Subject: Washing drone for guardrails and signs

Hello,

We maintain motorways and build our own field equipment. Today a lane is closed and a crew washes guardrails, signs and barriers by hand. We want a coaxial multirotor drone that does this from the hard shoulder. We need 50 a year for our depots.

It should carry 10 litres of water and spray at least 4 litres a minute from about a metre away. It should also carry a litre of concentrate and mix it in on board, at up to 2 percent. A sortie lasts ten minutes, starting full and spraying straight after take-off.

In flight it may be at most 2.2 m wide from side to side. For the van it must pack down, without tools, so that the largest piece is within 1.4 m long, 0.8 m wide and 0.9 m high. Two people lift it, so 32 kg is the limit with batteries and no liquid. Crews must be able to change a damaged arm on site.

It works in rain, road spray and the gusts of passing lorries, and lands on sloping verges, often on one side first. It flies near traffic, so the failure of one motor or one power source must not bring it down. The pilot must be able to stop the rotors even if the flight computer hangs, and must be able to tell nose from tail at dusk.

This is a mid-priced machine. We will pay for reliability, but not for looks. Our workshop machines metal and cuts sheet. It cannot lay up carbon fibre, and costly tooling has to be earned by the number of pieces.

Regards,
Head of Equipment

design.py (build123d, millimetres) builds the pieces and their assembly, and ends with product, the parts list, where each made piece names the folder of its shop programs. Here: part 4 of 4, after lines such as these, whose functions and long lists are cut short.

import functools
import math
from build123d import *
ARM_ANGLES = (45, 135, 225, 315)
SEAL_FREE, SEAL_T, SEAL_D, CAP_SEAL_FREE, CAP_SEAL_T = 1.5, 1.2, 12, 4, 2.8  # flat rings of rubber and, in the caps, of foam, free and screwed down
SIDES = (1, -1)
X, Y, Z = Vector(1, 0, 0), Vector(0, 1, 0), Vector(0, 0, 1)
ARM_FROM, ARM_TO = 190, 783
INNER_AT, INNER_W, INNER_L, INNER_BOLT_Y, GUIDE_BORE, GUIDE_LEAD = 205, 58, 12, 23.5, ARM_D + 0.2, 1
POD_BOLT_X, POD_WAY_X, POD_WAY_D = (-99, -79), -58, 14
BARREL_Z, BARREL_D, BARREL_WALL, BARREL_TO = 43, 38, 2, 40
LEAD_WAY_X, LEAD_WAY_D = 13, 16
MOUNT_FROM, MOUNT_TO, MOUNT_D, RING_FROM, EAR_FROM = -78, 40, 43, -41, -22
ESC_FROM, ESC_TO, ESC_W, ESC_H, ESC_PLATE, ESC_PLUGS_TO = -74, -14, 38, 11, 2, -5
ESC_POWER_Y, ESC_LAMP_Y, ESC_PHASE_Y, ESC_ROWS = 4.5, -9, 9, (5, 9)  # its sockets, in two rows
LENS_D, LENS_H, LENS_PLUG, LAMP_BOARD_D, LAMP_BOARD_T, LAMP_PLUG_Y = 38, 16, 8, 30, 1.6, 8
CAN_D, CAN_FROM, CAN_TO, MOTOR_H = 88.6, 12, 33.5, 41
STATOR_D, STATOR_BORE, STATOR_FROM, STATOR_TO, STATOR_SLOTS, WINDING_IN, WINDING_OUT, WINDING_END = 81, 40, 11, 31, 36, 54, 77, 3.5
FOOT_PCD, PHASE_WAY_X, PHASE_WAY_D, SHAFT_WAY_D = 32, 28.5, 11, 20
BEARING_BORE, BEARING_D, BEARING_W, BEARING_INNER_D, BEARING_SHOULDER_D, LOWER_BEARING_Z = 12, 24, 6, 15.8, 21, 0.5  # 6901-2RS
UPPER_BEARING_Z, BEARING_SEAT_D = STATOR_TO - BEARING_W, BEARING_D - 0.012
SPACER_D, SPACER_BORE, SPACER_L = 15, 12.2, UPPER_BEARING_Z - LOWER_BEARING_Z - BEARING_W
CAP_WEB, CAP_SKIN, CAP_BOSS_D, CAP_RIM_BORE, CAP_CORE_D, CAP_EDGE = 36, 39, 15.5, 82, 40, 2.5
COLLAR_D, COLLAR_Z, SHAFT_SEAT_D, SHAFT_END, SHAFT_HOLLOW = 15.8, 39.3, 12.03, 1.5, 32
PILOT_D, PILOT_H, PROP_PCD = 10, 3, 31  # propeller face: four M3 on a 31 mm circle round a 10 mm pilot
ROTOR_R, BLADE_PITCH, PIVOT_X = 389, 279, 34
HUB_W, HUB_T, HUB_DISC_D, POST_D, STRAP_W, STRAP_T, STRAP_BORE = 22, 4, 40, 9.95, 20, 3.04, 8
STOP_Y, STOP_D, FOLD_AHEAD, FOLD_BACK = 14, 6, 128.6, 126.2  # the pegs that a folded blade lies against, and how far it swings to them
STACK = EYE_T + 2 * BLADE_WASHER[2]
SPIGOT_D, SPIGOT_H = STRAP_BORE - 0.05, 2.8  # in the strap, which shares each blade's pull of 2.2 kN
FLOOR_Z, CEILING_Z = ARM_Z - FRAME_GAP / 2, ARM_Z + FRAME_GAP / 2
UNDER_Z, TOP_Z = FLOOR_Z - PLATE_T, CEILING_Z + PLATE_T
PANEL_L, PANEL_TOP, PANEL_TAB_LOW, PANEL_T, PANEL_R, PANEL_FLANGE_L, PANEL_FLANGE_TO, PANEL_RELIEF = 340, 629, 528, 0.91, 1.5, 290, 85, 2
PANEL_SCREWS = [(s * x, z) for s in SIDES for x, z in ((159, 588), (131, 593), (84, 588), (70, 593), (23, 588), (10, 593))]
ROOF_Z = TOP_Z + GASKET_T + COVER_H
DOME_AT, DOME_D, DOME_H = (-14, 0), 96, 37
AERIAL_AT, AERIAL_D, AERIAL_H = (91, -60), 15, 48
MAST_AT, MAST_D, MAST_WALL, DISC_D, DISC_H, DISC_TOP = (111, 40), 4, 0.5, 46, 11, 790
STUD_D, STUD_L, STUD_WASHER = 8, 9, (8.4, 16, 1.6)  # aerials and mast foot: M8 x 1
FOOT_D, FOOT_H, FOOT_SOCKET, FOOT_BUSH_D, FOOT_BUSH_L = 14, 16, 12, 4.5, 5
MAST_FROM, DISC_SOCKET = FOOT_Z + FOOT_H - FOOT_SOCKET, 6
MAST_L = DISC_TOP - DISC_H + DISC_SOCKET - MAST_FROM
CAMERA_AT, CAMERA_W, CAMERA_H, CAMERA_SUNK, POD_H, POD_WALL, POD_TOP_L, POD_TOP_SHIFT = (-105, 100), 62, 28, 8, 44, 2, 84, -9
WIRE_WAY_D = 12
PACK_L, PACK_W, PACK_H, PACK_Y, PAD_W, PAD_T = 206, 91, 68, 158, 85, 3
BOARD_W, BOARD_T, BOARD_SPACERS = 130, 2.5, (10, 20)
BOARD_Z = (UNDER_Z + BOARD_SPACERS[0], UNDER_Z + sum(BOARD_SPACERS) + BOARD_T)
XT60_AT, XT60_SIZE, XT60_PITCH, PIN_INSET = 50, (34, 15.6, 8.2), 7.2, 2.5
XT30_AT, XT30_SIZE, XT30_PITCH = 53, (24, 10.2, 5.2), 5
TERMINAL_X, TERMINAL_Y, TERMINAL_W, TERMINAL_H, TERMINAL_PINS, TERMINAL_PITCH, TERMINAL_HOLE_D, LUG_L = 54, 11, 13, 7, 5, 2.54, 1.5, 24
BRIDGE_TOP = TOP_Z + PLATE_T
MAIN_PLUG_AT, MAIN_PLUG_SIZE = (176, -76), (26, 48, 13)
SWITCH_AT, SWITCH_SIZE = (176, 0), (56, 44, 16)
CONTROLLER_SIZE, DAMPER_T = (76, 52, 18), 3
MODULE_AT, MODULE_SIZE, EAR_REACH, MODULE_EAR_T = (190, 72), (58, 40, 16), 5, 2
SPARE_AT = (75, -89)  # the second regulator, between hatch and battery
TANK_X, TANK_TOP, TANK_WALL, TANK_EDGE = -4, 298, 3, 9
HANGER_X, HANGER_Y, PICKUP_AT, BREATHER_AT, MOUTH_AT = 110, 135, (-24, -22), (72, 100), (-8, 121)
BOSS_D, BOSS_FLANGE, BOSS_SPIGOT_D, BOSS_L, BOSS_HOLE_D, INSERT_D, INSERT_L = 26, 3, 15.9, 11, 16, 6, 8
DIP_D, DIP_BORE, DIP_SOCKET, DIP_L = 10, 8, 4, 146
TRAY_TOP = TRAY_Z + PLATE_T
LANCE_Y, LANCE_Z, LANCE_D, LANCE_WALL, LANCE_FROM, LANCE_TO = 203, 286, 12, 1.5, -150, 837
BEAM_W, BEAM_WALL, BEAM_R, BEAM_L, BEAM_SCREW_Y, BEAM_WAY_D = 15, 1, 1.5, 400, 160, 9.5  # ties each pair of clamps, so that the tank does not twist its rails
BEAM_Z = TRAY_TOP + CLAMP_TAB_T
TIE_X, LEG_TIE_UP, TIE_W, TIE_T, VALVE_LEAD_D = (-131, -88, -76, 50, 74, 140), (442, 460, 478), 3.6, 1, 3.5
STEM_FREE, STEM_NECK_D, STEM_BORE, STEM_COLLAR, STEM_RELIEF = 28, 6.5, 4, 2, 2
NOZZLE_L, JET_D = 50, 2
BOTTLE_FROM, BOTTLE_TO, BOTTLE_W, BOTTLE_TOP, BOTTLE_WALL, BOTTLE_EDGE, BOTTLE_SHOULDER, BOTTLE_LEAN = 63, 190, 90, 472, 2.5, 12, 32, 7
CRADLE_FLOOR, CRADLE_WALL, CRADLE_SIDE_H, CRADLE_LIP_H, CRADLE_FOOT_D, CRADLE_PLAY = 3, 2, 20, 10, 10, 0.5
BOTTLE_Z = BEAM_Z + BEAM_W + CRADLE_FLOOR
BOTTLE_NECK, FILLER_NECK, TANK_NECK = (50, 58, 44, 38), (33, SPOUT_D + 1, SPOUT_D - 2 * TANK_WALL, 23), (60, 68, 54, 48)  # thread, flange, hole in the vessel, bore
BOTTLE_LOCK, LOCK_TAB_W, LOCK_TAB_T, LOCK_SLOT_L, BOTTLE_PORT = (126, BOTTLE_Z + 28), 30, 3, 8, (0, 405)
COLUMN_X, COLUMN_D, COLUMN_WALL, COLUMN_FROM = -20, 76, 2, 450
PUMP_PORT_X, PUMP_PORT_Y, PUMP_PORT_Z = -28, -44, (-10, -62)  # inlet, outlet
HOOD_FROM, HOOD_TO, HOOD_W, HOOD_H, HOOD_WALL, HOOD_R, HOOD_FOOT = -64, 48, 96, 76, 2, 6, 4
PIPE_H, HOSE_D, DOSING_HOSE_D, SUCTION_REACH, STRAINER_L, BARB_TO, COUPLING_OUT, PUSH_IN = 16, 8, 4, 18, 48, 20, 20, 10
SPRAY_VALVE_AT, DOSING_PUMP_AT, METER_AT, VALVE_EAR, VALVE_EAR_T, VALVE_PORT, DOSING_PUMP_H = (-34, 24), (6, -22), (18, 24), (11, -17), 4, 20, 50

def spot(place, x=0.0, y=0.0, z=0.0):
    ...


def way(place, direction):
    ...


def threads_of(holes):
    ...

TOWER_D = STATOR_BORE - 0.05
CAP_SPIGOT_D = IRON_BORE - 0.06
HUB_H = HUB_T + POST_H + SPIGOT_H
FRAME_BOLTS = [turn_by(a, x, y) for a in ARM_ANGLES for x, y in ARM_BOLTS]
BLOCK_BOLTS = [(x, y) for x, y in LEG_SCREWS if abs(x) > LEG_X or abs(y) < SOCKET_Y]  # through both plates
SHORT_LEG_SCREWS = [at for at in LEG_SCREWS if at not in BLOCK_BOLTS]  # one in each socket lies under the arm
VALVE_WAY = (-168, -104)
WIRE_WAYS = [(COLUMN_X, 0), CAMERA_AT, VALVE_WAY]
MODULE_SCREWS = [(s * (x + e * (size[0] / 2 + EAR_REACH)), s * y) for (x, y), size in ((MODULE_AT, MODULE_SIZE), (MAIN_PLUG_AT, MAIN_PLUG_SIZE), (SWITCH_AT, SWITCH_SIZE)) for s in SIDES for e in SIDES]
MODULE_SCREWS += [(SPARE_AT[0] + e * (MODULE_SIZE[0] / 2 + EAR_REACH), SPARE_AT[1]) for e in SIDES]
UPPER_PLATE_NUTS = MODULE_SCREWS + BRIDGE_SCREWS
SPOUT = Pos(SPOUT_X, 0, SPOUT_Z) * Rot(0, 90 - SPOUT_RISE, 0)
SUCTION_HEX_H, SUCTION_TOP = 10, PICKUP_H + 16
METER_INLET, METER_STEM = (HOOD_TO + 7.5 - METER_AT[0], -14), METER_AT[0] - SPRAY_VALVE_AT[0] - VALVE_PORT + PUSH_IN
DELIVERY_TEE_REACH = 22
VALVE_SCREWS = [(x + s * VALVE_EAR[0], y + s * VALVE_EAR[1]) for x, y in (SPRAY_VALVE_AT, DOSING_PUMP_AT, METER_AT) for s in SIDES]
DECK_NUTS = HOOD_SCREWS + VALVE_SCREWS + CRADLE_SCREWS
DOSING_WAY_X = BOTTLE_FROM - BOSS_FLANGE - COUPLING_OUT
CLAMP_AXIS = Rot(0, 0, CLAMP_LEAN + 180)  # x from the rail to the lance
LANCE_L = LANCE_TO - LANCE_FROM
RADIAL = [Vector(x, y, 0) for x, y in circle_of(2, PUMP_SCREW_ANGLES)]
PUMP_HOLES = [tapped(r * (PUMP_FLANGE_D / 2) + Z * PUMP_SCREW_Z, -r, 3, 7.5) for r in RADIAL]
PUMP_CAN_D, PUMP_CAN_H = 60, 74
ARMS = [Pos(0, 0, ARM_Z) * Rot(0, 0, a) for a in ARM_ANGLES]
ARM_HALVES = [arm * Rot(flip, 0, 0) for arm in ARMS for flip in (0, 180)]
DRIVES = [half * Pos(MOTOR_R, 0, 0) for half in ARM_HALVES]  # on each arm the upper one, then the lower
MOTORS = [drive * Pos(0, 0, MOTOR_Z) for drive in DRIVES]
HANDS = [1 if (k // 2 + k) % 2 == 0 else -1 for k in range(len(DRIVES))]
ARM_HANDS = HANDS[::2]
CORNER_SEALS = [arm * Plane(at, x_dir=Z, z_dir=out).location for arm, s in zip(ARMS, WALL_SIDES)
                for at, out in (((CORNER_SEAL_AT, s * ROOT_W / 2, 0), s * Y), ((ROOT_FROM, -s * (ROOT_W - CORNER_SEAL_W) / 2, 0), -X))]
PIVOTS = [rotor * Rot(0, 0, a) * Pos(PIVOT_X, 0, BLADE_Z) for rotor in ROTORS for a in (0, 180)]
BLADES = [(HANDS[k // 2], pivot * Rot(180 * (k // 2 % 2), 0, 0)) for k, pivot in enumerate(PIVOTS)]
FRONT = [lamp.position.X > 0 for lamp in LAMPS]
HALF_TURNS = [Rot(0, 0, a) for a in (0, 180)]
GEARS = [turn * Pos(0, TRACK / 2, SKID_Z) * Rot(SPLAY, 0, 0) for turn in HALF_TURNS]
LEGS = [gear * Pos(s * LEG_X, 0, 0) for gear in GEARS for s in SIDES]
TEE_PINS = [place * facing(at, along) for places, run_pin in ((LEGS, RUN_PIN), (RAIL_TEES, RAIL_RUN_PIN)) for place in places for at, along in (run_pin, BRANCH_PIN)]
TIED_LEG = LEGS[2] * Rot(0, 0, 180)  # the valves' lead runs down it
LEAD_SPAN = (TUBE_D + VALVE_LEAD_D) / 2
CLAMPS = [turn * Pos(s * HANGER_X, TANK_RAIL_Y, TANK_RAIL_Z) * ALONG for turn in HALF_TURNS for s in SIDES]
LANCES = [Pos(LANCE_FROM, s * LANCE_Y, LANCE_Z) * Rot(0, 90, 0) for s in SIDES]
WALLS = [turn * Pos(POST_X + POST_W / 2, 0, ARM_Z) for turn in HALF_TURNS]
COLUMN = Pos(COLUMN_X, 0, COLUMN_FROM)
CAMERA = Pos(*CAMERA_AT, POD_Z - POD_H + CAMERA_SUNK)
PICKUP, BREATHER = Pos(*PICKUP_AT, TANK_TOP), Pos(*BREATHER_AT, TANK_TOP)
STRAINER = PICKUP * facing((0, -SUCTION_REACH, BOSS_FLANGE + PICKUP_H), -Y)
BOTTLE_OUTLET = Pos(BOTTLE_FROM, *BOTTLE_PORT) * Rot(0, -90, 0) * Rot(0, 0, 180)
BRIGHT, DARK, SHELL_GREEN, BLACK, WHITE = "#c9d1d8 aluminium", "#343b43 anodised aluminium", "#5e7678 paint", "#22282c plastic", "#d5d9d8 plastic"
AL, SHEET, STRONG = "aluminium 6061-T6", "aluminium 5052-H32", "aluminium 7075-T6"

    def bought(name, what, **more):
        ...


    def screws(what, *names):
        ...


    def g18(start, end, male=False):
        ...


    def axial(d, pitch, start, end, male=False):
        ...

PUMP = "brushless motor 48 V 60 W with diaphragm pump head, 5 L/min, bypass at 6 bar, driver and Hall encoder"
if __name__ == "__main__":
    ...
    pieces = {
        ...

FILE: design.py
        **bought("Upper board stand-off", "hexagon stand-off M3 x 20, male and female", material=AL, finish="aluminium", threads=axial(3, 0.5, 0, -6, True) + axial(3, 0.5, BOARD_SPACERS[1], BOARD_SPACERS[1] - 7)),
        **{f"{name} seal": {"bought": f"flat seal ring {size}", "material": "rubber EPDM", "finish": "black rubber"}
           for name, size in (("Thumb screw", "4 x 12 x 1.5"), ("Mast", "8 x 12 x 1.5"), ("Nozzle", "8 x 12 x 1.5"))},
        **{f"{name} seal": {"bought": f"closed-cell EPDM foam seal ring {size[3]} x {size[0]} x {CAP_SEAL_FREE}", "material": "foam", "finish": "black rubber"}
           for name, size in (("Filler", FILLER_NECK), ("Bottle", BOTTLE_NECK), ("Tank", TANK_NECK))},
        **bought("Arm plug", "rubber plug for 35 x 1.5 tube", material="rubber EPDM", finish="black rubber"),
        **bought("Skid plug", "domed rubber plug for 18 x 1.5 tube", material="rubber EPDM", finish="#303940 plastic", grams=2),
        **{f"{name} grommet": {"bought": f"rubber cable bush for a {d} mm hole", "material": "rubber EPDM", "finish": "black rubber"}
           for name, d in (("Bracket", POD_WAY_D), ("Mount", LEAD_WAY_D), ("Motor", PHASE_WAY_D), ("Floor", WIRE_WAY_D), ("Mast", FOOT_BUSH_D))},
        **bought("Cable tie", "cable tie 3.6 x 150", material="PA6", finish="#b9c0c4 plastic", flexible=True), **bought("Leg tie", "cable tie 3.6 x 100", material="PA6", finish="#b9c0c4 plastic", flexible=True),
        **bought("Pump", PUMP, finish="#454d54 plastic", grams=520, threads=threads_of(PUMP_HOLES)), **bought("Pump rotor", PUMP, finish="steel", grams=110),
        **bought("Spray valve", "solenoid valve 12 V 4 W, normally shut, 8 mm push-in ports", finish=BLACK, grams=85),
        **bought("Dosing pump", "solenoid dosing pump 12 V 5 W, 0.2 mL a stroke up to 10 Hz, with sprung check valves and 4 mm push-in ports", finish=BLACK, grams=90),
        **bought("Swirl vane", "swirl vane 7 x 4 for a full-cone nozzle", material="acetal (POM)", finish=WHITE), **bought("Drip valve", "cartridge check valve 7 x 8, opens at 0.5 bar", material="acetal (POM)", finish=WHITE),
        **bought("Breather", "two-way tank breather G1/8 with O-ring, opens at 5 mbar inward and 20 mbar outward", material="PP", finish=BLACK, grams=4, threads=[g18(0, -6, True)]),
        **bought("Flow meter", "turbine flow meter 0.3 to 6 L/min, 5 V, with 8 mm push-in inlet and plug-in stem", finish=BLACK, grams=35),
        **bought("Suction tee", "swivel push-in tee G1/8 with O-ring, 8 mm and 4 mm", material="PBT-GF30", finish=BLACK, grams=14, threads=[g18(0, -6, True)]),
        **bought("Bottle elbow", "self-sealing quick coupling G1/8 with O-ring, 4 mm swivel elbow and a barb for a suction hose", material="PBT-GF30", finish=BLACK, grams=12, threads=[g18(0, -6, True)]),
        **bought("Drain cock", "twist drain cock G1/8 with O-ring and 8 mm spigot", material="acetal (POM)", finish="#8d9090 plastic", grams=4, threads=[g18(0, -6, True)]),
        **bought("Delivery tee", "plug-in tee 8 mm", material="PBT-GF30", finish=BLACK, grams=9), **bought("Lance elbow", "push-in reducing elbow 12 to 8 mm", material="PBT-GF30", finish=BLACK, grams=12),
        **bought("Strainer", "plug-in line strainer 8 mm, 50 mesh", material="PP", finish=BLACK, grams=10),
        # Screws without a nylon-insert nut are locked: thread lock in metal, a nylon patch where they pass through plastics.
        **screws("ISO7380 M3x5", "Panel screw, thread lock"), **screws("ISO7380 M3x6", "Rail screw, thread lock", "Module screw", "Controller screw", "Board screw, thread lock", "Bridge screw, thread lock"),
        **screws("ISO7380 M3x8", "Wall screw", "Camera screw", "Housing screw, thread lock", "Valve screw", "Pump screw", "Hood screw", "Cradle screw"),
        **screws("ISO7380 M3x16", "Column screw"), **screws("ISO7380 M3x30", "Clamp bolt"), **screws("ISO7380 M3x35", "Tee bolt"),
        **screws("ISO7380 M4x8", "Post screw", "Stand-off screw", "Cover stand-off screw", "Beam screw, thread lock"), **screws("ISO7380 M4x10", "Motor screw, thread lock", "Socket screw, thread lock", "Belly screw"), **screws("ISO7380 M4x12", "Camera mount screw"),
        **screws("ISO7380 M5x12", "Pivot screw, thread lock"), **screws("ISO7380 M8x12", "Shaft screw, thread lock"),
        **screws("ISO7380 M3x10", "Hub screw, thread lock"), **screws("ISO4762 M4x14", "Bracket screw, thread lock"), **screws("ISO4762 M4x16", "Mount screw, thread lock"), **screws("ISO4762 M4x20", "Clamp screw, thread lock"),
        **screws("ISO4762 M4x30", "Leg bolt"), **screws("ISO4762 M4x40", "Cheek screw"), **screws("ISO4762 M4x55", "Frame bolt, thread lock"), **screws("ISO4762 M4x60", "Pod bolt", "Block bolt, thread lock"), **screws("ISO4762 M5x16", "Tank screw"),
        **{name: {"bought": "ISO10511 M3", "material": "stainless steel 304"} for name in ("Tee nut", "Clamp nut", "Column nut")}, **{name: {"bought": "ISO10511 M4", "material": "stainless steel 304"} for name in ("Pod nut", "Leg nut")},
    }

    def one(piece, k=0):
        return f"{piece}-{k + 1}"

    def some(piece, count, k=0):
        """The copies of the k-th set of so many."""
        return [one(piece, k * count + i) for i in range(count)]

    # ============================================================ bodies, joints and joins
    ROTOR_NAMES = [f"{end} {side} {level} rotor" for end, side in (("front", "left"), ("rear", "left"), ("rear", "right"), ("front", "right")) for level in ("upper", "lower")]
    BLADE_NAMES = [f"{name[:-6]} blade {i}" for name in ROTOR_NAMES for i in (1, 2)]
    BLADE_COPIES = [one("Propeller blade " + ("CCW" if hand > 0 else "CW"), sum(h == hand for h, _ in BLADES[:k])) for k, (hand, _) in enumerate(BLADES)]
    LENS_COPIES = [one("Red lens" if front else "Green lens", FRONT[:k].count(front)) for k, front in enumerate(FRONT)]
    TUBE_COPIES = [one("Arm tube" if hand > 0 else "Mirrored arm tube", ARM_HANDS[:k].count(hand)) for k, hand in enumerate(ARM_HANDS)]
    RATED_TORQUE, PEAK_TORQUE, PEAK_THRUST, TOP_RPM = 2.6, 5.35, 147, 4130

    bodies, joints, stops, drives, joins = {"frame": []}, [], [], [], []
    for k, name in enumerate(ROTOR_NAMES):
        bodies[name] = [*(one(p, k) for p in ("Motor shaft", "Bell cap", "Magnet ring", "Bearing spacer", "Shaft screw, thread lock", "Propeller hub", "Hub strap")),
                        *some("Bearing inner ring", 2, k), *some("Hub screw, thread lock", 4, k), *some("Pivot washer", 4, k), *some("Pivot spring", 2, k), *some("Strap washer", 2, k), *some("Pivot screw, thread lock", 2, k)]
        joints.append({"name": name, "type": "hinge", "on": "frame", "moves": name, "at": spot(MOTORS[k], z=MOTOR_H / 2), "axis": Z * HANDS[k]})
        drives.append({"joint": name, "by": [one("Stator", k), one("Magnet ring", k)], "rated": RATED_TORQUE, "peak": PEAK_TORQUE, "speed": 6 * TOP_RPM})
        # Stator and magnet ring are bonded with retaining compound, lens and lamp board with neutral silicone
        joins += [[one("Stator", k), one("Motor base", k), "glue"], [one("Magnet ring", k), one("Bell cap", k), "glue"], [one("Motor shaft", k), one("Bell cap", k), "press"],
                  *([copy, one("Motor base", k), "press"] for copy in some("Bearing outer ring", 2, k)),
                  *([one(f"{a} grommet", k), one(b, k), "press"] for a, b in (("Bracket", "Arm-end bracket"), ("Mount", "Motor mount"), ("Motor", "Controller housing"))),
                  [one("Motor mount", k), one("Barrel", k), "clamp"], [one("Mount dowel", k), one("Motor mount", k), "press"],
                  [LENS_COPIES[k], one("Barrel", k), "glue"], [one("Lamp board", k), LENS_COPIES[k], "glue"]]
    for k, name in enumerate(BLADE_NAMES):
        bodies[name] = [BLADE_COPIES[k], one("Blade bush", k)]
        joins.append([one("Blade bush", k), BLADE_COPIES[k], "press"])
        joints.append({"name": name, "type": "hinge", "on": ROTOR_NAMES[k // 2], "moves": name, "at": PIVOTS[k].position, "axis": Z * HANDS[k // 2], "range": [-FOLD_BACK, FOLD_AHEAD],
                       "holds_by": [one("Pivot washer", 2 * k + 1), BLADE_COPIES[k]]})
        stops += [{"joint": name, "at": at, "between": [BLADE_COPIES[k], one("Propeller hub", k // 2)]} for at in (-FOLD_BACK, FOLD_AHEAD)]
    bodies["pump rotor"] = ["Pump rotor-1"]
    joints.append({"name": "pump", "type": "hinge", "on": "frame", "moves": "pump rotor", "at": spot(COLUMN, z=40), "axis": Z})
    drives.append({"joint": "pump", "by": ["Pump-1", "Pump rotor-1"], "rated": 0.16, "peak": 0.4, "speed": 18000})
    joins += [*([one(p, k), TUBE_COPIES[k], how] for p, how in (("Arm ferrule", "glue"), ("Arm plug", "press")) for k in range(4)),
              *([one(p, k), one(clamp, 2 * k + 1), "press"] for p, clamp in (("Sleeve dowel", "Root clamp"), ("Key pin", "Inner clamp")) for k in range(4)),
              *([one(p, k), one("Nozzle", k), "press"] for p in ("Swirl vane", "Drip valve") for k in range(2)),
              *([one("Skid sleeve", k), one("Skid", k // 2), "press"] for k in range(4)), *([one("Skid plug", k), one("Skid", k // 2), "press"] for k in range(4)),
              *([one("Tank clamp", k), one(p, k // 2), "clamp"] for k in range(4) for p in ("Tank rail", "Lance")),
              *([one("Cable tie", k), one("Tank rail", k // len(TIE_X)), "tie"] for k in range(2 * len(TIE_X))), *([copy, "Leg-3", "tie"] for copy in some("Leg tie", len(LEG_TIE_UP))),
              # Push-in fittings grip by a toothed collet and seal by an O-ring
              *([one("Lance elbow", k), one("Lance", k), "press"] for k in range(2)), ["Strainer-1", "Suction tee-1", "press"], ["Delivery tee-1", "Spray valve-1", "press"], ["Flow meter-1", "Spray valve-1", "press"],
              ["Filler neck-1", "Tank-1", "weld"], ["Tank neck-1", "Tank-1", "weld"], ["Bottle neck-1", "Additive bottle-1", "weld"],
              *([one("Hanger boss", k), "Tank-1" if k < 4 else "Additive bottle-1", "weld"] for k in range(5)), *([one("Boss insert", k), one("Hanger boss", k), "press"] for k in range(5)),
              *([one("Port boss", k), "Tank-1" if k < 3 else "Additive bottle-1", "weld"] for k in range(4)),
              ["Dip tube-1", "Port boss-1", "weld"],
              # Gasket, pads, stops and foam seals are self-adhesive
              *([copy, one("Root clamp", 2 * (k // 2) + 1), "glue"] for k, copy in enumerate(some("Corner seal", len(CORNER_SEALS)))),
              *([one(p, k), on, "glue"] for p, on in (("Socket seal", "Lower shell-1"), ("Battery stop", "Lower plate-1")) for k in range(4)),
              ["Cover gasket-1", "Upper plate-1", "glue"], ["Damping pad-1", "Controller bridge-1", "glue"], ["Flight controller-1", "Damping pad-1", "glue"],
              ["Mast-1", "Mast foot-1", "glue"], ["Disc antenna-1", "Mast-1", "glue"], ["Mast grommet-1", "Mast foot-1", "press"],
              *([copy, plate, "press"] for p, count, plate in (("Frame nut", len(FRAME_BOLTS), "Lower plate-1"), ("Lower board stand-off", 4, "Lower plate-1"),
                                                               ("Plate nut", len(UPPER_PLATE_NUTS), "Upper plate-1"), ("Deck nut", len(DECK_NUTS), "Deck-1")) for copy in some(p, count)),
              *([one("Battery pad", k), "Lower plate-1", "glue"] for k in range(2)), *([copy, "Lower plate-1", "press"] for copy in some("Floor grommet", len(WIRE_WAYS))),
              # The straps close by a buckle and hook-and-loop tape
              *([one("Battery strap", k), p, "tie"] for k in range(4) for p in (one("Battery", k // 2), "Lower plate-1")),
              *([copy, one("Distribution board", k), "solder"] for k in range(2) for p, n in (("Motor plug", 4), ("Auxiliary plug", 1), ("Battery terminal", 2)) for copy in some(p, n, k))]

    # ============================================================ cables and hoses
    # 44.4 V rail A: Battery-1, 11 Ah, with its own fuse, 70 A in hover when full and 230 A for seconds; Main plug-1, Power switch-1, 8 AWG pair, Distribution board-1; four 60 A fuses, XT60 and 14 AWG pairs to the drivers of the lower motors.
    # 44.4 V rail B: Battery-2, Main plug-2, Power switch-2 and Distribution board-2 likewise, to the drivers of the upper motors. Each driver: 17.6 A in hover, 57.5 A at full throttle; three phase leads, 12 V lamp lead.
    # An 8 AWG pair ties the switches' outputs behind their ideal diodes, plus to plus and minus to minus: if one pack fails, the other carries all eight rotors, 140 A, to the ground.
    # The diodes let no current back into the packs, so the drivers stop braking at 56 V and the rotors run down on their own drag.
    # Stop: each power switch has its own enable loop, in which a contact of the arming switch and one of the radio's relay lie in series. Either one cuts the drivers and the pump, whatever the flight controller does; the main plugs isolate the packs.
    # 44.4 V auxiliaries: the first regulator from both switches' fused taps and the second from the front one's, ahead of the cut; the pump's own driver from board 1 (1.4 A, fused at 10 A).
    # 12 V 5 A and 5 V 5 A from either regulator, through the flight controller: radio, camera, spray valve, dosing pump; both satellite receivers, flow meter. The second regulator also feeds the radio straight.
    # Signals from the flight controller: a five-core lead (pulse and CAN) to each driver; pump speed; dosing strokes, counted out against the flow meter.
    # An arm's leads lie in a glass-braid sleeve. They are threaded from the root with their slim bullet and signal plugs first, and plugged into the drivers; the XT60s stay in the body.
    # The mast's lead gets its plug after threading. Each lead ends in a keyed plug at the board or unit that it serves; only the power plugs and the drivers' are drawn
    cables = []

    def cable(d, finish, *points):
        """Each point: the place that it is measured from, where it lies, and the way the cable runs there."""
        cables.append({"d": d, "finish": finish, "through": [["frame", spot(place, *at), way(place, Vector(*run).normalized())] for place, at, run in points]})

    HERE, RED, LEAD, PALE = Pos(), "red rubber", "black rubber", "white plastic"
    FC_Z, FC_END = BRIDGE_TOP + DAMPER_T + 8, CONTROLLER_SIZE[0] / 2
    ESC_Z, PHASE_Z = (BARREL_Z + MOUNT_D / 2 + z for z in ESC_ROWS)
    for k, drive in enumerate(DRIVES):
        half, level = ARM_HALVES[k], 1 - k % 2
        plug = Pos(0, 0, BOARD_Z[level] + BOARD_T + XT60_SIZE[2] / 2) * Rot(0, 0, ARM_ANGLES[k // 2])
        for s, finish in zip(SIDES, (RED, LEAD)):
            # Both boards lie the same way up, so the pair of an inverted drive takes a half twist
            twist = [(half, (120, 0, 9 + s * 2.2), (1, s * 0.15, 0))] if k % 2 else []
            cable(3.6, finish, (plug, (XT60_AT + XT60_SIZE[0], s * XT60_PITCH / 2, 0), X), *twist, (half, (ARM_FROM - 10, s * 5, 6), X), (half, (INNER_AT + 20, s * 5, 6), X),
                  (drive, (-125, s * 7, 5), X), (drive, (-77, s * 7, 5), X), (drive, (-60, s * 3.6, 19.5), Z), (drive, (-60, s * 3.6, 26), Z), (drive, (-46, s * 4, 40), X),
                  (drive, (1, s * 4, 40), X), (drive, (15.5, s * 4, 54.5), Z), (drive, (1, s * ESC_POWER_Y, ESC_Z), -X), (drive, (ESC_PLUGS_TO, s * ESC_POWER_Y, ESC_Z), -X))
        corner = Vector(*(math.copysign(1, v) for v in (drive.position.X, drive.position.Y)), 0)
        cable(4, LEAD, (HERE, (corner.X * FC_END, corner.Y * (10 + 7 * level), FC_Z), (corner.X, 0, 0)), (HERE, (corner.X * 78, corner.Y * (26 + 7 * level), CEILING_Z), (corner.X, corner.Y * 0.7, -0.6)),
              (half, (ARM_FROM - 10, 10, 3), X), (half, (INNER_AT + 20, 10, 3), X), (drive, (-110, 11, 2.2), X), (drive, (-73, 8.5, 1.5), (1, -0.3, 0)), (drive, (-55, 0, 19), Z), (drive, (-55, 0, 25), Z),
              (drive, (-41, 0, 39), X), (drive, (0, 0, 39), X), (drive, (16, 0, 54.5), Z), (drive, (1, 0, ESC_Z), -X), (drive, (ESC_PLUGS_TO, 0, ESC_Z), -X))
        for y in (-3, 0, 3):
            cable(2.8, LEAD, (drive, (ESC_PLUGS_TO, ESC_PHASE_Y * y / 3, PHASE_Z), X), (drive, (PHASE_WAY_X - 10, y, PHASE_Z), X), (MOTORS[k], (PHASE_WAY_X, y, -1.5), Z), (MOTORS[k], (PHASE_WAY_X, y, STATOR_FROM - WINDING_END + 0.5), Z))
        cable(2, RED, (drive, (ESC_PLUGS_TO, ESC_LAMP_Y, ESC_Z), X), (drive, (10, -6.5, ESC_Z), (1, 0.3, 0)), (drive, (17.5, -2.5, 61), -Z), (drive, (27, 0, BARREL_Z + LAMP_PLUG_Y), X), (drive, (BARREL_TO - LENS_PLUG, 0, BARREL_Z + LAMP_PLUG_Y), X))
    PLUG_Z, MODULE_Z, TIE_Y, TIE_Z = TOP_Z + 7.5, TOP_Z + 9, 38, (637, 630)
    (PLUG_X, PLUG_Y), PLUG_END = MAIN_PLUG_AT, MAIN_PLUG_SIZE[1] / 2
    SWITCH_IN, SWITCH_OUT, SWITCH_SIDE = SWITCH_AT[0] - SWITCH_SIZE[0] / 2, SWITCH_AT[0] + SWITCH_SIZE[0] / 2, SWITCH_SIZE[1] / 2
    for turn, z in zip(HALF_TURNS, BOARD_Z):
        for s, finish in zip(SIDES, (RED, LEAD)):
            cable(6.5, finish, (turn, (PACK_L / 2, 14 - PACK_Y - s * 5, TOP_Z + 13), X), (turn, (PLUG_X - 32, 14 - PACK_Y - s * 5, TOP_Z + 13), X), (turn, (PLUG_X + s * 6, PLUG_Y - PLUG_END - 8, PLUG_Z), Y),
                  (turn, (PLUG_X + s * 6, PLUG_Y - PLUG_END, PLUG_Z), Y))
            cable(6.5, finish, (turn, (PLUG_X + s * 6, PLUG_Y + PLUG_END, PLUG_Z), Y), (turn, (PLUG_X + s * 6, -SWITCH_SIDE, PLUG_Z), Y))
            cable(6.5, finish, (turn, (SWITCH_IN, s * 6, MODULE_Z), -X), (turn, (SWITCH_IN - 8, s * 6, MODULE_Z), -X), (turn, (110, s * 8, (MODULE_Z + z + BOARD_T + TERMINAL_H) / 2), (-1, 0, (z - MODULE_Z) / 28)),
                  (turn, (TERMINAL_X + LUG_L, s * TERMINAL_Y, z + BOARD_T + TERMINAL_H), -X))
    # The switches face each other, so the tie leads change sides; they pass the flight controller one on the other
    for s, finish, z in zip(SIDES, (RED, LEAD), TIE_Z):
        rise = [(SWITCH_IN, s * 15, MODULE_Z), (105, s * 15, z)]
        cable(6.5, finish, *((HERE, at, -X) for at in (*rise, (45, TIE_Y, z), (-45, TIE_Y, z))), *((HALF_TURNS[1], at, X) for at in rise[::-1]))
    AUX_END, AUX_Z = XT30_AT + XT30_SIZE[0], BOARD_Z[0] + BOARD_T + XT30_SIZE[2] / 2
    REGULATOR_END, MODULE_SIDE = MODULE_AT[0] - MODULE_SIZE[0] / 2, MODULE_AT[1] - MODULE_SIZE[1] / 2
    cable(4, LEAD, (HERE, (185, SWITCH_SIDE, MODULE_Z), Y), (HERE, (185, MODULE_SIDE, MODULE_Z), Y))
    cable(4, LEAD, (HERE, (-156, SWITCH_SIDE, MODULE_Z), Y), (HERE, (-130, 47, 621), X), (HERE, (120, 47, 621), X), (HERE, (REGULATOR_END, 60, MODULE_Z + 3), X))
    # The second regulator: from the front power switch, to the flight controller and to the radio
    SPARE_SIDE, SPARE_END = SPARE_AT[1] + MODULE_SIZE[1] / 2, SPARE_AT[0] - MODULE_SIZE[0] / 2
    cable(4, LEAD, (HERE, (163, -SWITCH_SIDE, MODULE_Z), -Y), (HERE, (138, -44, 613.5), -X), (HERE, (92, SPARE_SIDE, MODULE_Z), -Y))
    cable(4, LEAD, (HERE, (62, SPARE_SIDE, MODULE_Z), Y), (HERE, (24, -CONTROLLER_SIZE[1] / 2, FC_Z), Y))
    cable(3, LEAD, (HERE, (SPARE_END, -100, 613), -X), (HERE, (-110, -98, 613), -X), (HERE, (-REGULATOR_END, -84, 613), -X))
    # The enable loops, in two-core leads: the rear power switch to arming switch and radio; the front one to the radio, and on from there to the arming switch
    cable(3, RED, (WALLS[1], (PANEL_T - 18, 2.5, 0), -X), (HERE, (-236, -8, 600), Z), (HERE, (-224, -24, MODULE_Z), (0.6, -1, 0)), (HERE, (-208, -MODULE_SIDE, MODULE_Z), -Y))
    cable(3, RED, (WALLS[1], (PANEL_T - 18, -2.5, 0), -X), (HERE, (-236, 6, 600), Z), (HERE, (-218, 13, MODULE_Z), X), (HERE, (-SWITCH_OUT, 13, MODULE_Z), X))
    cable(3, RED, (HERE, (-185, -SWITCH_SIDE, MODULE_Z), -Y), (HERE, (-185, -MODULE_SIDE, MODULE_Z), -Y))
    cable(3, RED, (HERE, (-174, -MODULE_SIDE, MODULE_Z), Y), (HERE, (-130, -47, 621), X), (HERE, (130, -47, 621), X), (HERE, (156, -SWITCH_SIDE, MODULE_Z), Y))
    cable(4, LEAD, (HERE, (REGULATOR_END, 84, MODULE_Z), -X), (HERE, (110, 88, MODULE_Z), -X), (HERE, (40, 70, FC_Z), (-1, -0.6, 0)), (HERE, (20, CONTROLLER_SIZE[1] / 2, FC_Z), -Y))
    cable(3, LEAD, (HERE, (-REGULATOR_END, -84, MODULE_Z), X), (HERE, (-110, -88, MODULE_Z), X), (HERE, (-40, -70, FC_Z), (1, 0.6, 0)), (HERE, (-20, -CONTROLLER_SIZE[1] / 2, FC_Z), Y))
    STUD_END = ROOF_Z - STUD_L
    # The aerials' leads lie in loops, so that the cover can be stood aside to change the batteries.
    cable(2.5, LEAD, (HERE, (*AERIAL_AT, STUD_END), -Z), (HERE, (125, -45, 648), X), (HERE, (190, -25, 644), Y), (HERE, (125, -8, 642), -X), (HERE, (30, -56, 640), -X), (HERE, (-110, -56, 640), -X),
          (HERE, (-REGULATOR_END, -60, MODULE_Z), -X))
    cable(2.5, LEAD, (HERE, (*DOME_AT, ROOF_Z), -Z), (HERE, (*DOME_AT, STUD_END - 2), -Z), (HERE, (-50, 10, 650), -X), (HERE, (-160, 10, 648), -X), (HERE, (-185, -16, 646), -Y), (HERE, (-160, -42, 644), X),
          (HERE, (-20, -46, 640), X), (HERE, (5, -CONTROLLER_SIZE[1] / 2, FC_Z), Y))
    cable(2.4, LEAD, (HERE, (*MAST_AT, MAST_FROM + MAST_L), -Z), (HERE, (*MAST_AT, STUD_END - 4), -Z), (HERE, (140, 48, 648), X), (HERE, (200, 48, 644), X), (HERE, (220, 28, 642), -Y), (HERE, (200, 8, 640), -X),
          (HERE, (90, 4, 636), -X), (HERE, (FC_END, 0, FC_Z + 4), -X))
    cable(4, LEAD, (HERE, (-AUX_END, 0, AUX_Z), -X), (HERE, (-90, -1, 559), -Z), (HERE, (-77, -2, 547), X), (HERE, (COLUMN_X - 13, -2, 547), X), (HERE, (COLUMN_X, -2, 534), -Z), (COLUMN, (0, -2, PUMP_CAN_H), -Z))
    cable(2.5, LEAD, (HERE, (-FC_END, 3, FC_Z), -X), (HERE, (-104, 2, 593), -Z), (HERE, (-104, 2, 562), -Z), (HERE, (-88, 2.5, 549), X), (HERE, (COLUMN_X - 11, 2.5, 549), X), (HERE, (COLUMN_X + 1, 2.5, 537), -Z), (COLUMN, (1, 2.5, PUMP_CAN_H), -Z))
    cable(4, LEAD, (HERE, (-FC_END, 21, FC_Z + 4), -X), (HERE, (-112, 46, 601), (0, 0.4, -1)), (HERE, (-107, 74, 571), Y), (HERE, (-105, 86, 571), Y), (HERE, (*CAMERA_AT, 557), -Z), (HERE, (*CAMERA_AT, 530), -Z), (CAMERA, (0, 0, 0), -Z))
    OVER_BEAM = BEAM_Z + BEAM_W + 8
    cable(VALVE_LEAD_D, LEAD, (HERE, (-FC_END, -21, FC_Z + 4), -X), (HERE, (-116, -46, 601), (0, -0.4, -1)), (HERE, (-150, -80, 572), (-0.5, -1, 0)), (HERE, (*VALVE_WAY, 556), -Z), (HERE, (*VALVE_WAY, 536), -Z),
          (HERE, (-168, -135, 508), (0, -1, -0.5)), (TIED_LEG, (LEAD_SPAN, 0, LEG_TIE_UP[-1] + 2), -Z), (TIED_LEG, (LEAD_SPAN, 0, LEG_TIE_UP[0] - 15), -Z), (HERE, (-150, -120, 350), (0.5, 1, -0.35)),
          (HERE, (-HANGER_X, -45, OVER_BEAM - 2), (1, 0.6, -0.15)), (HERE, (HOOD_FROM, -20, TRAY_TOP + 16), (1, 0.2, 0)), (HERE, (-44, -8, TRAY_TOP + 32), (0.4, 0.6, 1)), (HERE, (SPRAY_VALVE_AT[0], SPRAY_VALVE_AT[1] - 12, TRAY_TOP + 46), Y))
    cable(3.5, LEAD, (HERE, (SPRAY_VALVE_AT[0] + 12, SPRAY_VALVE_AT[1], TRAY_TOP + 46), X), (HERE, (DOSING_PUMP_AT[0], DOSING_PUMP_AT[1] + 12, TRAY_TOP + 38), -Y))
    cable(3.5, LEAD, (HERE, (SPRAY_VALVE_AT[0] + 12, SPRAY_VALVE_AT[1], TRAY_TOP + 38), X), (HERE, (METER_AT[0] - 16, METER_AT[1], TRAY_TOP + 30), X))
    # Liquid: dip tube, suction tee, strainer, pump, flow meter, spray valve, delivery tee, lances, drip valves, nozzles. The dosing pump adds up to 120 mL/min at the suction tee, and shuts that way when it stands.
    # The two nozzles pass 2.5 L/min at 0.9 bar and 5 L/min at 2.1 bar; the breather lets as much air into the tank.
    PIPE_Z, PORT = TRAY_TOP + PIPE_H, COLUMN * Pos(PUMP_PORT_X + 7, PUMP_PORT_Y, 0)
    cable(HOSE_D, PALE, (STRAINER, (0, 0, STRAINER_L), Z), (HERE, (-36, -116, 350), Z), (HERE, (-8, -78, 410), (0.3, 0.7, 0.8)), (PORT, (0, 0, PUMP_PORT_Z[0]), -X))
    cable(HOSE_D, PALE, (PORT, (0, 0, PUMP_PORT_Z[1]), X), (HERE, (28, -48, COLUMN_FROM + PUMP_PORT_Z[1]), X), (HERE, (55.5, -52, 362), -Z), (HERE, (55.5, -52, 348), -Z),
          (HERE, (55.5, -23, PIPE_Z), Y), (HERE, (METER_AT[0] + METER_INLET[0], METER_AT[1] + METER_INLET[1], PIPE_Z), Y))
    for s in SIDES:
        cable(HOSE_D, LEAD, (HERE, (SPRAY_VALVE_AT[0] - VALVE_PORT - DELIVERY_TEE_REACH, SPRAY_VALVE_AT[1] + s * 18, PIPE_Z), s * Y), (HERE, (-HANGER_X, s * 90 + 12, OVER_BEAM + 1), (-0.8, s, 0)),
              (HERE, (LANCE_FROM - 5, s * (LANCE_Y - 30), LANCE_Z + 46), s * Y), (HERE, (LANCE_FROM - 5, s * LANCE_Y, LANCE_Z + 16), -Z))
    (DOSING_X, DOSING_Y), LOOP_Z = DOSING_PUMP_AT, TRAY_TOP + DOSING_PUMP_H + 3
    cable(DOSING_HOSE_D, PALE, (BOTTLE_OUTLET, (14, 0, BOSS_FLANGE + COUPLING_OUT), X), (HERE, (DOSING_WAY_X, 0, TRAY_TOP + HOOD_H - 6), -Z), (HERE, (DOSING_WAY_X + 1, DOSING_Y, PIPE_Z + 15), -Z),
          (HERE, (DOSING_X + VALVE_PORT, DOSING_Y, PIPE_Z), -X))
    cable(DOSING_HOSE_D, PALE, (HERE, (DOSING_X, DOSING_Y, TRAY_TOP + DOSING_PUMP_H), Z), (HERE, ((DOSING_X + PICKUP_AT[0]) / 2, DOSING_Y, LOOP_Z + (DOSING_X - PICKUP_AT[0]) / 2), -X), (HERE, (*PICKUP_AT, LOOP_Z - 3), -Z),
          (PICKUP, (0, 0, BOSS_FLANGE + SUCTION_TOP), -Z))
    cable(DOSING_HOSE_D, PALE, (BOTTLE_OUTLET, (0, 0, BOSS_FLANGE - BARB_TO), -Z), (HERE, (120, BOTTLE_PORT[0], 365), -Z), (HERE, (120, BOTTLE_PORT[0], BOTTLE_Z + BOTTLE_WALL), -Z))

    # ============================================================ order of assembly
    def put(copies, source=None, travel=30, place=HERE, **more):
        step = {"put": [copies] if isinstance(copies, str) else copies, **more}
        return step if source is None else {**step, "from": way(place, source), "travel": travel}

    def group(name, *steps):
        return {"group": name, "steps": list(steps)}

    def bearing(k):
        return [one("Bearing outer ring", k), one("Bearing inner ring", k)]

    order = []
    for k, motor in enumerate(MOTORS):
        order += [
            group(f"bell {k + 1}", put(one("Bell cap", k)), put(one("Motor shaft", k), Z, 50, motor), put(one("Magnet ring", k), -Z, 40, motor)),
            group(f"motor {k + 1}", put(one("Motor base", k)), put(bearing(2 * k + 1), Z, 15, motor), put(one("Stator", k), Z, 30, motor), put(f"@bell {k + 1}", Z, 45, motor),
                  put(one("Bearing spacer", k), -Z, 35, motor), put(bearing(2 * k), -Z, 15, motor), put(one("Shaft screw, thread lock", k), -Z, 15, motor),
                  put(one("Controller housing", k), -Z, 15, motor), put(some("Motor screw, thread lock", 4, k), -Z, 40, motor), put(one("Motor grommet", k), -Z, 35, motor)),
            group(f"lamp {k + 1}", put(LENS_COPIES[k]), put(one("Lamp board", k), -X, 10, motor))]

    for a, arm in enumerate(ARMS):
        pair = [(k, DRIVES[k]) for k in (2 * a, 2 * a + 1)]
        order.append(group(
            f"arm {a + 1}", put(TUBE_COPIES[a]), put(one("Arm ferrule", a), -X, 240, arm), put(one("Arm O-ring", a), X, 410, arm), put(one("Arm nut", a), X, 460, arm), put(one("Arm plug", a), X, 15, arm),
            *(put(one("Arm-end bracket", k), Z, 30, d) for k, d in pair), *(put(some("Bracket screw, thread lock", 2, k), Z, 25, d) for k, d in pair),
            *(put(one(p, k), Z, 20, d) for k, d in pair for p in ("Bracket grommet", "Barrel")),
            put(some("Pod bolt", 2, a), Z, 90), put(some("Pod nut", 2, a), -Z, 45),
            *(step for k, d in pair for step in (put(one("Motor mount", k), X, 130, d), put(one("Mount dowel", k), Z, 15, d), put(some("Mount screw, thread lock", 2, k), Y, 35, d), put(one("Mount grommet", k), Z, 15, d))),
            # The leads are threaded now, while mounts and barrels are open; each lamp is plugged in before the housing covers its driver
            *(step for k, d in pair for step in (put(one("Motor controller", k), Z, 15, d), put(some("Controller screw", 2, k), Z, 20, d), put(f"@lamp {k + 1}", X, 15, d), put(f"@motor {k + 1}", Z, 30, d),
                                                 *(put(some("Housing screw, thread lock", 2, 2 * k + i), s * Y, 15, d) for i, s in enumerate(SIDES))))))
        order += [group(f"{clamp.lower()} {a + 1}", put(one(clamp, 2 * a + 1)), put(one(pin, a), -Z, 15)) for clamp, pin in (("Root clamp", "Sleeve dowel"), ("Inner clamp", "Key pin"))]
    order += [group(f"blade {k + 1}", put(copy), put(one("Blade bush", k), Z, 15)) for k, copy in enumerate(BLADE_COPIES)]
    order += [group(f"nozzle {k + 1}", put(one("Nozzle", k)), put(one("Swirl vane", k), -X, 30), put(one("Drip valve", k), -X, 25)) for k in range(2)]
    for k in range(2):
        order.append(group(f"board {k + 1}", put(one("Distribution board", k)), put([*some("Motor plug", 4, k), one("Auxiliary plug", k), *some("Battery terminal", 2, k)], Z, 15)))

    def pinned(t, which):
        """The bolt and nut of a tee's run (0) or branch (1); the rail tees follow the skids' four."""
        return [put(one(p, 2 * t + which), s * Z, 40, TEE_PINS[2 * t + which]) for p, s in (("Tee bolt", 1), ("Tee nut", -1))]

    for g, gear in enumerate(GEARS):
        ends = [(2 * g + i, s) for i, s in enumerate(SIDES)]
        order += [
            group(f"rail {g + 1}", put(one("Tank rail", g)), *(put(one("Tank clamp", k), s * X, 100, gear) for k, s in ends),
                  *(put(some(p, 2, g), s * Y, 35, CLAMPS[2 * g] * CLAMP_AXIS) for p, s in (("Clamp bolt", 1), ("Clamp nut", -1))),
                  *(step for k, s in ends for step in (put(one("Rail tee", k), s * X, 35, gear), *pinned(len(LEGS) + k, 1)))),
            group(f"skid {g + 1}", put(one("Skid", g)),
                  *(step for k, s in ends for step in (put(one("Tee", k), s * X, 165, gear), *pinned(k, 0), put(one("Skid sleeve", k), s * X, 130, gear), put(one("Skid plug", k), s * X, 20, gear)))),
            group(f"gear {g + 1}", put(f"@rail {g + 1}"), put(some("Leg", 2, g), Z, 330, gear), put(f"@skid {g + 1}", -Z, 40, gear),
                  *(step for k, _ in ends for step in (*pinned(len(LEGS) + k, 0), *pinned(k, 1))))]
    order += [
        group("pick-up", put("Port boss-1"), put("Dip tube-1", -Z, 10)),
        *(group(f"{name.lower()} cap", put(f"{name} cap-1"), put(f"{name} seal-1", -Z, 25, place)) for name, place in (("Filler", SPOUT), ("Bottle", HERE), ("Tank", HERE))),
        group("tank", put("Tank-1"), put(some("Hanger boss", 4), Z, 20), put(some("Boss insert", 4), Z, 15), put("@pick-up", Z, 180), put("Port boss-2", -Z, 20), put("Drain cock-1", -Z, 15),
              put("Port boss-3", Z, 20), put("Breather-1", Z, 15), put("Filler neck-1", Z, 15, SPOUT), put("@filler cap", Z, 25, SPOUT), put("Tank neck-1", Z, 15), put("@tank cap", Z, 25)),
        group("bottle", put("Additive bottle-1"), put("Hanger boss-5", Y, 20), put("Boss insert-5", Y, 15), put("Port boss-4", -X, 20), put("Bottle elbow-1", -X, 30), put("Bottle neck-1", Z, 15), put("@bottle cap", Z, 25)),
        group("spray line", put("Spray valve-1"), put("Flow meter-1", X, 20), put("Delivery tee-1", -X, 20)),
        group("deck", put("Deck-1"), put(some("Deck nut", len(DECK_NUTS)), -Z, 10), put("@tank", -Z, 60), put("Suction tee-1", Z, 60), put("Strainer-1", -Y, 20), put("@spray line", Z, 15), put("Dosing pump-1", Z, 15),
              put(some("Valve screw", len(VALVE_SCREWS)), Z, 65), put("Valve hood-1", -Y, 95), put("Valve hood-2", path=[37.5 * Y, 25 * Z, 30 * Y, 60 * Z]), put(some("Hood screw", 4), Z, 15)),
        group("shell", put("Lower shell-1"), put(some("Socket seal", 4), Z, 20)),
        group("column", put("Column-1"),
              *(step for k, s in enumerate(SIDES) for step in (put(one("Column cheek", k), s * X, 15), put(some("Column screw", 2, k), s * X, 20), put(some("Column nut", 2, k), path=[-s * 12 * X, 30 * Z]))),
              put(["Pump-1", "Pump rotor-1"], -Z, 85), *(put(one("Pump screw", k), r, 15) for k, r in enumerate(RADIAL))),
        group("bridge", put("Controller bridge-1"), put("Damping pad-1", Z, 10), put("Flight controller-1", Z, 15)),
        group("top plate", put("Upper plate-1"), put(some("Plate nut", len(UPPER_PLATE_NUTS)), -Z, 10), put(some("Cover stand-off", 4), Z, 10), put(some("Cover stand-off screw", 4), -Z, 15)),
        group("cover", put("Top cover-1"), put("Mast seal-1", Z, 10), put(["Dome antenna-1", "Stub aerial-1", "Mast foot-1"], Z, 15), *(put(some(p, 3), -Z, 15) for p in ("Aerial washer", "Aerial nut")), put("Mast grommet-1", -Z, 10),
              put("Mast-1", Z, 20), put("Disc antenna-1", Z, 15)),
        *(group(f"wall {k + 1}", put(one("End wall", k)), put(some("Post", 2, k), -X, 15, wall), put(some("Wall screw", 4, k), X, 15, wall),
                put(("Vent plug-1", "Arming switch-1")[k], X, 25, wall), put(one("Panel nut", k), -X, 25, wall)) for k, wall in enumerate(WALLS)),
        put("Lower plate-1"), put([*some("Frame nut", len(FRAME_BOLTS)), *some("Lower board stand-off", 4)], -Z, 15),
        put(some("Floor grommet", len(WIRE_WAYS)), Z, 10), put(some("Leg socket", 4), -Z, 15), put(some("Socket screw, thread lock", len(SHORT_LEG_SCREWS)), Z, 15),
        put(some("Shell stand-off", 12), -Z, 10), put(some("Stand-off screw", 12), Z, 15),
        put(some("Side rail", 2), Z, 15), put(some("Rail screw, thread lock", 6), -Z, 15), put("@wall 1", Z, 15), put("@wall 2", Z, 15), put(some("Post screw", 4), -Z, 15),
        *(put(f"@{clamp} {a + 1}", Z, 60) for clamp in ("root clamp", "inner clamp") for a in range(4)), put(some("Root sleeve", 4), Z, 50),
        put([one(p, 2 * a) for p in ("Root clamp", "Inner clamp") for a in range(4)], Z, 35), put(some("Corner seal", len(CORNER_SEALS)), Z, 55), put(some("Battery pad", 2), Z, 60), put(some("Battery stop", 4), Z, 60), put(some("Socket block", 4), Z, 60),
        put("@top plate", Z, 20), put(some("Frame bolt, thread lock", len(FRAME_BOLTS)), Z, 70), put(some("Block bolt, thread lock", len(BLOCK_BOLTS)), Z, 75), put(some("Rail screw, thread lock", 6, 1), Z, 15), put(some("Post screw", 4, 1), Z, 15),
        put("@board 1", Z, 120), put(some("Upper board stand-off", 4), Z, 120), put("@board 2", Z, 100), put(some("Board screw, thread lock", 4), Z, 100),
        put("@bridge", Z, 75), put(some("Bridge screw, thread lock", 4), Z, 25), put([*some("Regulator", 2), "Radio-1", *some("Main plug", 2), *some("Power switch", 2)], Z, 15),
        put(some("Module screw", len(MODULE_SCREWS)), Z, 25), put("Cover gasket-1", Z, 80),
        put(some("Battery", 2), Z, 70), put(some("Battery strap", 4), in_place="threaded"), put("@shell", -Z, 90),
        *(step for k, turn in enumerate(HALF_TURNS) for step in (put(one("Side panel", k), -Y, 150, turn), put(some("Panel screw, thread lock", len(PANEL_SCREWS), k), -Y, 15, turn))),
        put("Camera mount-1", -Z, 15), put(some("Belly screw", 6), -Z, 15), put(some("Camera mount screw", 2), -Z, 60), put("Camera-1", -Z, 20), *(put(one("Camera screw", k), s * Y, 15) for k, s in enumerate(SIDES)),
        put("@column", -Z, 30), put(some("Cheek screw", 4), -Z, 50),
        *(step for g, gear in enumerate(GEARS) for step in (put(f"@gear {g + 1}", -Z, 60, gear),
                                                            *(put(one(p, 2 * g + i), e * s * X, 45, gear) for i, s in enumerate(SIDES) for p, e in (("Leg bolt", 1), ("Leg nut", -1))))),
        put(some("Tank beam", 2), path=[20 * Z, 450 * Y]), put(some("Beam screw, thread lock", 4), Z, 25), put("@deck", -Z, 250), put(some("Tank screw", 4), Z, 35),
        put("Bottle cradle-1", path=[30 * Z, 150 * X]), put(some("Cradle screw", 4), path=[55 * Z, 220 * X]), put("@bottle", path=[(CRADLE_LIP_H + 2) * Z, 180 * X]), put("Bottle screw-1", Y, 15),
        put(some("Lance", 2), X, 300), put(some("Lance elbow", 2), -X, 20), *(put(one("Clamp screw, thread lock", k), Y, 25, place * CLAMP_AXIS) for k, place in enumerate(CLAMPS)),
        *(put(some(p, 2), X, 25) for p in ("Nozzle stem", "Nozzle seal")), *(put(f"@nozzle {k + 1}", X, 25) for k in range(2)),
        put([*some("Cable tie", 2 * len(TIE_X)), *some("Leg tie", len(LEG_TIE_UP))], in_place="tied"), *(put(f"@arm {a + 1}", X, 190, arm) for a, arm in enumerate(ARMS)),
        put("@cover", Z, 80), put(some("Thumb screw seal", 4), Z, 10), put(some("Thumb screw", 4), Z, 15)]
    for level, up in enumerate((Z, -Z)):
        ks = range(level, len(DRIVES), 2)
        washers = [[one("Pivot washer", 4 * k + 2 * i + layer) for k in ks for i in range(2)] for layer in range(2)]
        order += [put([one("Propeller hub", k) for k in ks], up, 10), put([c for k in ks for c in some("Hub screw, thread lock", 4, k)], up, 20), put(washers[0], up, 20),
                  *(put(f"@blade {2 * k + i + 1}", up, 20) for k in ks for i in range(2)), put(washers[1], up, 10), put([c for k in ks for c in some("Pivot spring", 2, k)], up, 10), put([one("Hub strap", k) for k in ks], up, 10),
                  *(put([c for k in ks for c in some(p, 2, k)], up, 20) for p in ("Strap washer", "Pivot screw, thread lock"))]

    def held(datums, *features):
        return {"general": "ISO 2768-mK", "datums": datums, "features": list(features)}

    # The bearings' shoulders and their spacer match within the bearings' own end play; the strap lies close on both posts.
    # The stator's tower and the bell's spigot run true with the bearings, and leave the air gap 0.3 of its 0.4 at the least.
    SHOULDER_R, SPACER_R = (BEARING_SEAT_D + BEARING_SHOULDER_D) / 4, (SPACER_D + SPACER_BORE) / 4
    tolerances = {
        "Motor base": held([[0, PHASE_WAY_X, 0], [0, 0, BEARING_W / 2]], {"at": [0, 0, LOWER_BEARING_Z + BEARING_W / 2], "size": "JS6", "ra": 0.8},
                           {"at": [0, 0, UPPER_BEARING_Z + BEARING_W / 2], "size": "JS6", "ra": 0.8, "position": 0.03}, {"at": [TOWER_D / 2, 0, (STATOR_FROM + STATOR_TO) / 2], "size": "js7", "position": 0.04},
                           *({"at": [SHOULDER_R, 0, z], "place": 0.02} for z in (LOWER_BEARING_Z + BEARING_W, UPPER_BEARING_Z))),
        "Bearing spacer": held([[SPACER_R, 0, 0]], {"at": [SPACER_R, 0, SPACER_L], "place": 0.02}),
        "Motor shaft": held([[SPACER_R, 0, COLLAR_Z], [BEARING_BORE / 2, 0, UPPER_BEARING_Z]], {"at": [BEARING_BORE / 2, 0, UPPER_BEARING_Z], "size": "h6", "ra": 0.8}, {"at": [SHAFT_SEAT_D / 2, 0, CAP_WEB], "size": "js6"},
                            {"at": [PILOT_D / 2 - 0.02, 0, MOTOR_H + 1], "size": "h7", "position": 0.04}),
        "Bell cap": held([[0, PHASE_WAY_X, MOTOR_H], [0, 0, CAP_WEB]], {"at": [0, 0, CAP_WEB], "size": "H6"}, {"at": [CAP_SPIGOT_D / 2, 0, CAN_TO - 1], "size": "js7", "position": 0.04}),
        "Propeller hub": held([[HUB_DISC_D / 2, 0, 0], [0, 0, HUB_T / 2]], {"at": [0, 0, HUB_T / 2], "size": "H7"},
                              *({"at": [s * (PIVOT_X + d / 2), 0, z], "size": "h8", "position": 0.04} for s in SIDES for d, z in ((POST_D, HUB_T + STACK / 2), (SPIGOT_D, HUB_H - 1)))),
        "Hub strap": held([[0, 0, 0], [PIVOT_X, 0, STRAP_T / 2]], *({"at": [s * PIVOT_X, 0, STRAP_T / 2], "size": "H8", "position": 0.05} for s in SIDES))}

    def spun(turns):
        return {name: 360 * turns for name in ROTOR_NAMES}

    product = {
        "name": "Coaxial multirotor highway service drone",
        "yearly": 50,
        "pieces": pieces,
        "bodies": bodies,
        "joins": joins,
        "joints": joints,
        "stops": stops,
        "drives": drives,
        "tools": [{"on": "Tank-1", "at": [TANK_X, 0, 230], "payload_kg": 10}],
        "carries": [{"on": ["Tank-1"], "newtons": 100}],
        "balances": True,
        "cables": cables,
        "order": order,
        "show": [{"light": True, "seconds": 0.5}, {"move": spun(1), "seconds": 1.5}, {"move": {**spun(9), "pump": 2880}, "seconds": 4, "steady": True}],
        "tolerances": tolerances,
        # With leads, 10 litres and additive it takes off at 41 kg: 6.5 kg and 17.6 A a rotor, 6.2 kW in all. Full throttle lifts 2.3 times that weight on fresh packs, and 1.9 times at 44.4 V. The watts are a sortie's mean.
        "spec": {"grams": 24900, "volts": 44.4, "watts": 4300, "run_hours": 0.17, "use": "outdoor",
                 "flows": [{"of": "water", "bar": 0.5, "in": spot(PICKUP, z=DIP_SOCKET - BOSS_L - DIP_L + 2), "out": spot(STRAINER, z=STRAINER_L - 2), "bore": 5},
                           *({"of": "water", "bar": 6, "in": spot(lance, x=-14, z=-5), "out": spot(lance, z=LANCE_L + STEM_FREE + NOZZLE_L - 10), "bore": 1.5} for lance in LANCES)],
                 "loads": [{"on": one("Propeller hub", k), "newtons": PEAK_THRUST, "way": Z} for k in range(2)]},
    }
